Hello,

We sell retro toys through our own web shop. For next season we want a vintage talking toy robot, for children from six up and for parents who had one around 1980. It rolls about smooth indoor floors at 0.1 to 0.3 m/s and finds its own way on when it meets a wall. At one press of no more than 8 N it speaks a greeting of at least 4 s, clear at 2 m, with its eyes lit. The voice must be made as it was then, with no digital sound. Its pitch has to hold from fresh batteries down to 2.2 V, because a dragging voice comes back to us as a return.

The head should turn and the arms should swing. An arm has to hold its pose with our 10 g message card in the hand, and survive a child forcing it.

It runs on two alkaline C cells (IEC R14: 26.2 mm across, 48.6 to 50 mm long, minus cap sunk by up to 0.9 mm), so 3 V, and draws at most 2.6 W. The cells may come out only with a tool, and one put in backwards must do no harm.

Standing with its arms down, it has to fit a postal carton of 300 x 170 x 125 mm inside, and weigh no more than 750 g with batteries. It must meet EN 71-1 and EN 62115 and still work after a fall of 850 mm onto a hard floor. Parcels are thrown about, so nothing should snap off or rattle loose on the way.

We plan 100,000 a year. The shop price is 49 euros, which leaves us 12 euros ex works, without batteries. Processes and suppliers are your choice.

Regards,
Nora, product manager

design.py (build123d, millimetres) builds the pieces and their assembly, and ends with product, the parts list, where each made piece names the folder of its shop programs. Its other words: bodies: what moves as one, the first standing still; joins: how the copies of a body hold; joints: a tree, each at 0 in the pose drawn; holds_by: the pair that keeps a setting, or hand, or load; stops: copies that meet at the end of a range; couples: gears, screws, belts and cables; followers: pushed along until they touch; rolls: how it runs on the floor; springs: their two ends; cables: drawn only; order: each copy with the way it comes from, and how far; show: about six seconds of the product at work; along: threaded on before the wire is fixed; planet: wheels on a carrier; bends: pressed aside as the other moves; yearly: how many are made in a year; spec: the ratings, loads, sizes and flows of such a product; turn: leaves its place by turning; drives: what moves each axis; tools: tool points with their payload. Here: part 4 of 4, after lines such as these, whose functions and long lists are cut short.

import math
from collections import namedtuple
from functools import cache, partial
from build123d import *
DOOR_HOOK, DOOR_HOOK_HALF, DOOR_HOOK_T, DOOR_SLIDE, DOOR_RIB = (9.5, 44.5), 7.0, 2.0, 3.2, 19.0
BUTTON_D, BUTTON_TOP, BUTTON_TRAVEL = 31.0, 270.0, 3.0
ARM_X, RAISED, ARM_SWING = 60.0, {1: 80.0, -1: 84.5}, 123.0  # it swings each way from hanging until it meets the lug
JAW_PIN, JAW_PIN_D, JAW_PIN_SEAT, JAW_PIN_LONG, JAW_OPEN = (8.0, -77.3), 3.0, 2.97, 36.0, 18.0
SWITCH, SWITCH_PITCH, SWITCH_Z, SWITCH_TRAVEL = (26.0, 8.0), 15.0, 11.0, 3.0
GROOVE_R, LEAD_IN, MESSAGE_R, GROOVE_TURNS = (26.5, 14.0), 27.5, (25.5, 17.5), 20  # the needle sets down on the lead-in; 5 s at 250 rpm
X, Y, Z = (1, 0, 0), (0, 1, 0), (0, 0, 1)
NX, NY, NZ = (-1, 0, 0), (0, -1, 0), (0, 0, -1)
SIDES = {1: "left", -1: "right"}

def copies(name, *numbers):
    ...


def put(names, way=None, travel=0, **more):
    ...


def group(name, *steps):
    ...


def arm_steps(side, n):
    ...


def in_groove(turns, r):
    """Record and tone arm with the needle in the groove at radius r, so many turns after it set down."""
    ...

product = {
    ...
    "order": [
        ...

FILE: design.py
        group("spindle", put("Spindle-1"), put("Spindle gear-1", Z, 10)),
        group("drive motor", put(["Drive motor-1", "Drive rotor-1"]), put("Motor pinion-1", NY, 6), put("Motor fuse-1", Z, 4)),
        # The mitre gear is pressed on inside the open turret cap, with the spindle's bare top on the anvil; the turret is closed after it, from below.
        group("gearbox", put("Gearbox-1"), put(copies("Pivot pin", 1, 2), Z, 5), put("@spindle", Z, 22), put("Thrust washer-1", NZ, 10), put("Turret cap-1", NZ, 14), put("Mitre gear-1", NZ, 10),
              put("@drive axle", NZ, 14), put("Turret disc-1", NZ, 14), put(copies("Small screw", 1, 2), NZ, 12),
              put("@drive motor", Z, 18), put("Crown gear-1", Z, 11), put("Idler gear-1", Z, 11), put("Gearbox lid-1", Z, 5)),
        group("rear axle", put("Rear axle-1"), put("Rear wheel-1", X, 7), put("Rear wheel-2", NX, 7)),
        group("base", put("Base plate-1"), put("@rear axle", Z, 14), put(["Slide switch-1", "Switch knob-1"], Z, 10), put(copies("Small screw", 18, 19), Z, 6), put("@gearbox", Z, 32), put(copies("Gearbox screw", 1, 2, 3, 4), Z, 11)),
        group("turntable", put("Turntable-1"), put("Record-1", NY, 3), put(copies("Small screw", 12, 13), NY, 6)),
        group("tone arm", put("Tone arm-1"), put("Needle-1", Y, 4)),  # the needle stands in the mould and the arm is moulded round it
        group("cone", put("Cone frame-1"), put("Cone-1", Y, 4)),
        group("lid", put("Voice lid-1"), put("Voice spring-2", Y, 9)),
        # The cone's spring goes in last, through the hole of the pressure screw.
        group("voice unit", put("Voice case-1"), put(["Voice motor-1", "Voice rotor-1"], Y, 12), put(copies("Motor screw", 1, 2), NY, 18), put("Pulley-1", NY, 8),
              put([*copies("Two-way socket", 1, 2), "Three-way socket-1"], Y, 5), put("Pivot pin-3", NY, 8), put("@turntable", NY, 24), put("Record pin-1", NY, 22),
              put("Belt-1", in_place="threaded"),  # a closed belt, stretched over drum and pulley
              put("Switch leaf-1", NY, 8), put("Fixed contact-1", NY, 8), put(copies("Small screw", 10, 11), NY, 8), put("Return spring-1", NY, 12), put("@tone arm", NY, 11),
              put("Reset lever-1", NY, 22), put("@cone", NY, 5), put("@lid", NY, 14), put(copies("Small screw", 5, 6, 7), Y, 24), put("Voice spring-1", NY, 19), put("Pressure screw-1", NY, 6)),
        *[group(f"{name} bulb", put(f"Bulb-{n}"), put(f"Bulb sleeve-{n}", NY, 14)) for n, name in enumerate(SIDES.values(), 1)],
        group("eyes", put("Reflector-1"), put("@left bulb", Y, 14), put("@right bulb", Y, 14)),
        group("button", put("Push rod-1"), put("Spring seat-1", Z, 14), put("Button spring-1", Z, 14), put("Button-1", Z, 12)),
        *[group(f"{name} ear", put(f"Ear-{n}"), put(f"Ear tube-{n}", NZ, 6)) for n, name in enumerate(SIDES.values(), 1)],
        group("head", put("Front head-1"), put("Visor-1", NY, 4), put("@eyes", Y, 26), put(copies("Small screw", 3, 4), Y, 8), put("@button", Y, 18), put("@left ear", Y, 20), put("@right ear", Y, 20),
              put("Rear head-1", Y, 32), put(copies("Shell screw", 5, 6), Y, 45), put("Friction ring-3", NZ, 6)),
        *[arm_steps(s, n) for n, s in enumerate(SIDES, 1)],
        # The foot is closed on the bench, while its lead is drawn up through the window: no slack stays inside.
        group("foot", put("Foot cover-1"), put(copies("Foot strip", 1, 2), NY, 4), put("@base", NZ, 33), put(copies("Shell screw", 7, 8, 9, 10), NZ, 30)),
        group("back", put("Rear body-1"), put("Door insert-1", Y, 5), put(["Cell contact-1", "Minus contact-1", "Bridge contact-1"], NY, 30), put(copies("Small screw", 14, 15, 16, 17), NY, 6), put("Fuse-1", NY, 4)),
        group("door", put("Battery door-1"), put("Door retainer-1", NY, 4)),
        put("Front body-1"), put(["Grille-1", "Waist panel-1", "Left louvre-1", "Right louvre-1"], NY, 20),
        put("@voice unit", Y, 32), put(copies("Small screw", 8, 9), Y, 8), put("@head", Y, 30), put("@left arm", Y, 12), put("@right arm", Y, 12), put("@foot", Y, 26),
        put([*copies("Two-way plug", 1, 2), "Three-way plug-1"], Y, 8), put("@back", Y, 62),
        put([*copies("Shell screw", 1, 2), *copies("Foot screw", 1, 2)], Y, 62), put(copies("Shell screw", 3, 4), NY, 15), put(copies("Hip plug", 1, 2), NY, 5),
        put(copies("Cell", 1, 2), Y, 30), put("Pull ribbon-1", in_place="threaded"),  # the ribbon is cemented in before the cells and folded over after them
        put("@door", path=[[0, 0, DOOR_SLIDE], [0, 8, 0]]), put("Door screw-1", Y, 10),
    ],
    "show": [
        {"move": {"left shoulder": -RAISED[1], "right shoulder": -RAISED[-1]}, "seconds": 0.7},
        {"move": {"button": BUTTON_TRAVEL, "switch": SWITCH_TRAVEL}, "seconds": 0.3},
        {"move": {"button": 0}, "light": True, "seconds": 0.3},
        {"move": in_groove(0.5, MESSAGE_R[0]), "seconds": 0.1, "steady": True},
        {"move": {**in_groove(0.5 + GROOVE_TURNS / 2, sum(MESSAGE_R) / 2), "spindle": -720, "drive axle": 720, "neck": -25}, "seconds": 1.3, "steady": True},
        {"move": {**in_groove(0.5 + GROOVE_TURNS, MESSAGE_R[1]), "spindle": -1080, "neck": 25}, "seconds": 1.3, "steady": True},
        {"move": in_groove(1.5 + GROOVE_TURNS, GROOVE_R[1]), "seconds": 0.2, "steady": True},
        {"move": {"left shoulder": 0, "right shoulder": 0, "neck": 0, "left jaw": JAW_OPEN, "right jaw": JAW_OPEN, "switch": 0}, "light": False, "seconds": 0.9},
        {"move": {"button": BUTTON_TRAVEL, "left jaw": 0, "right jaw": 0}, "seconds": 0.3},
        {"move": {"tone arm.turn": 0}, "seconds": 0.3},
        {"move": {"button": 0}, "seconds": 0.3},
    ],
    "spec": {"grams": 655, "size": [150, None, 270], "volts": 3, "watts": 2.6},
}
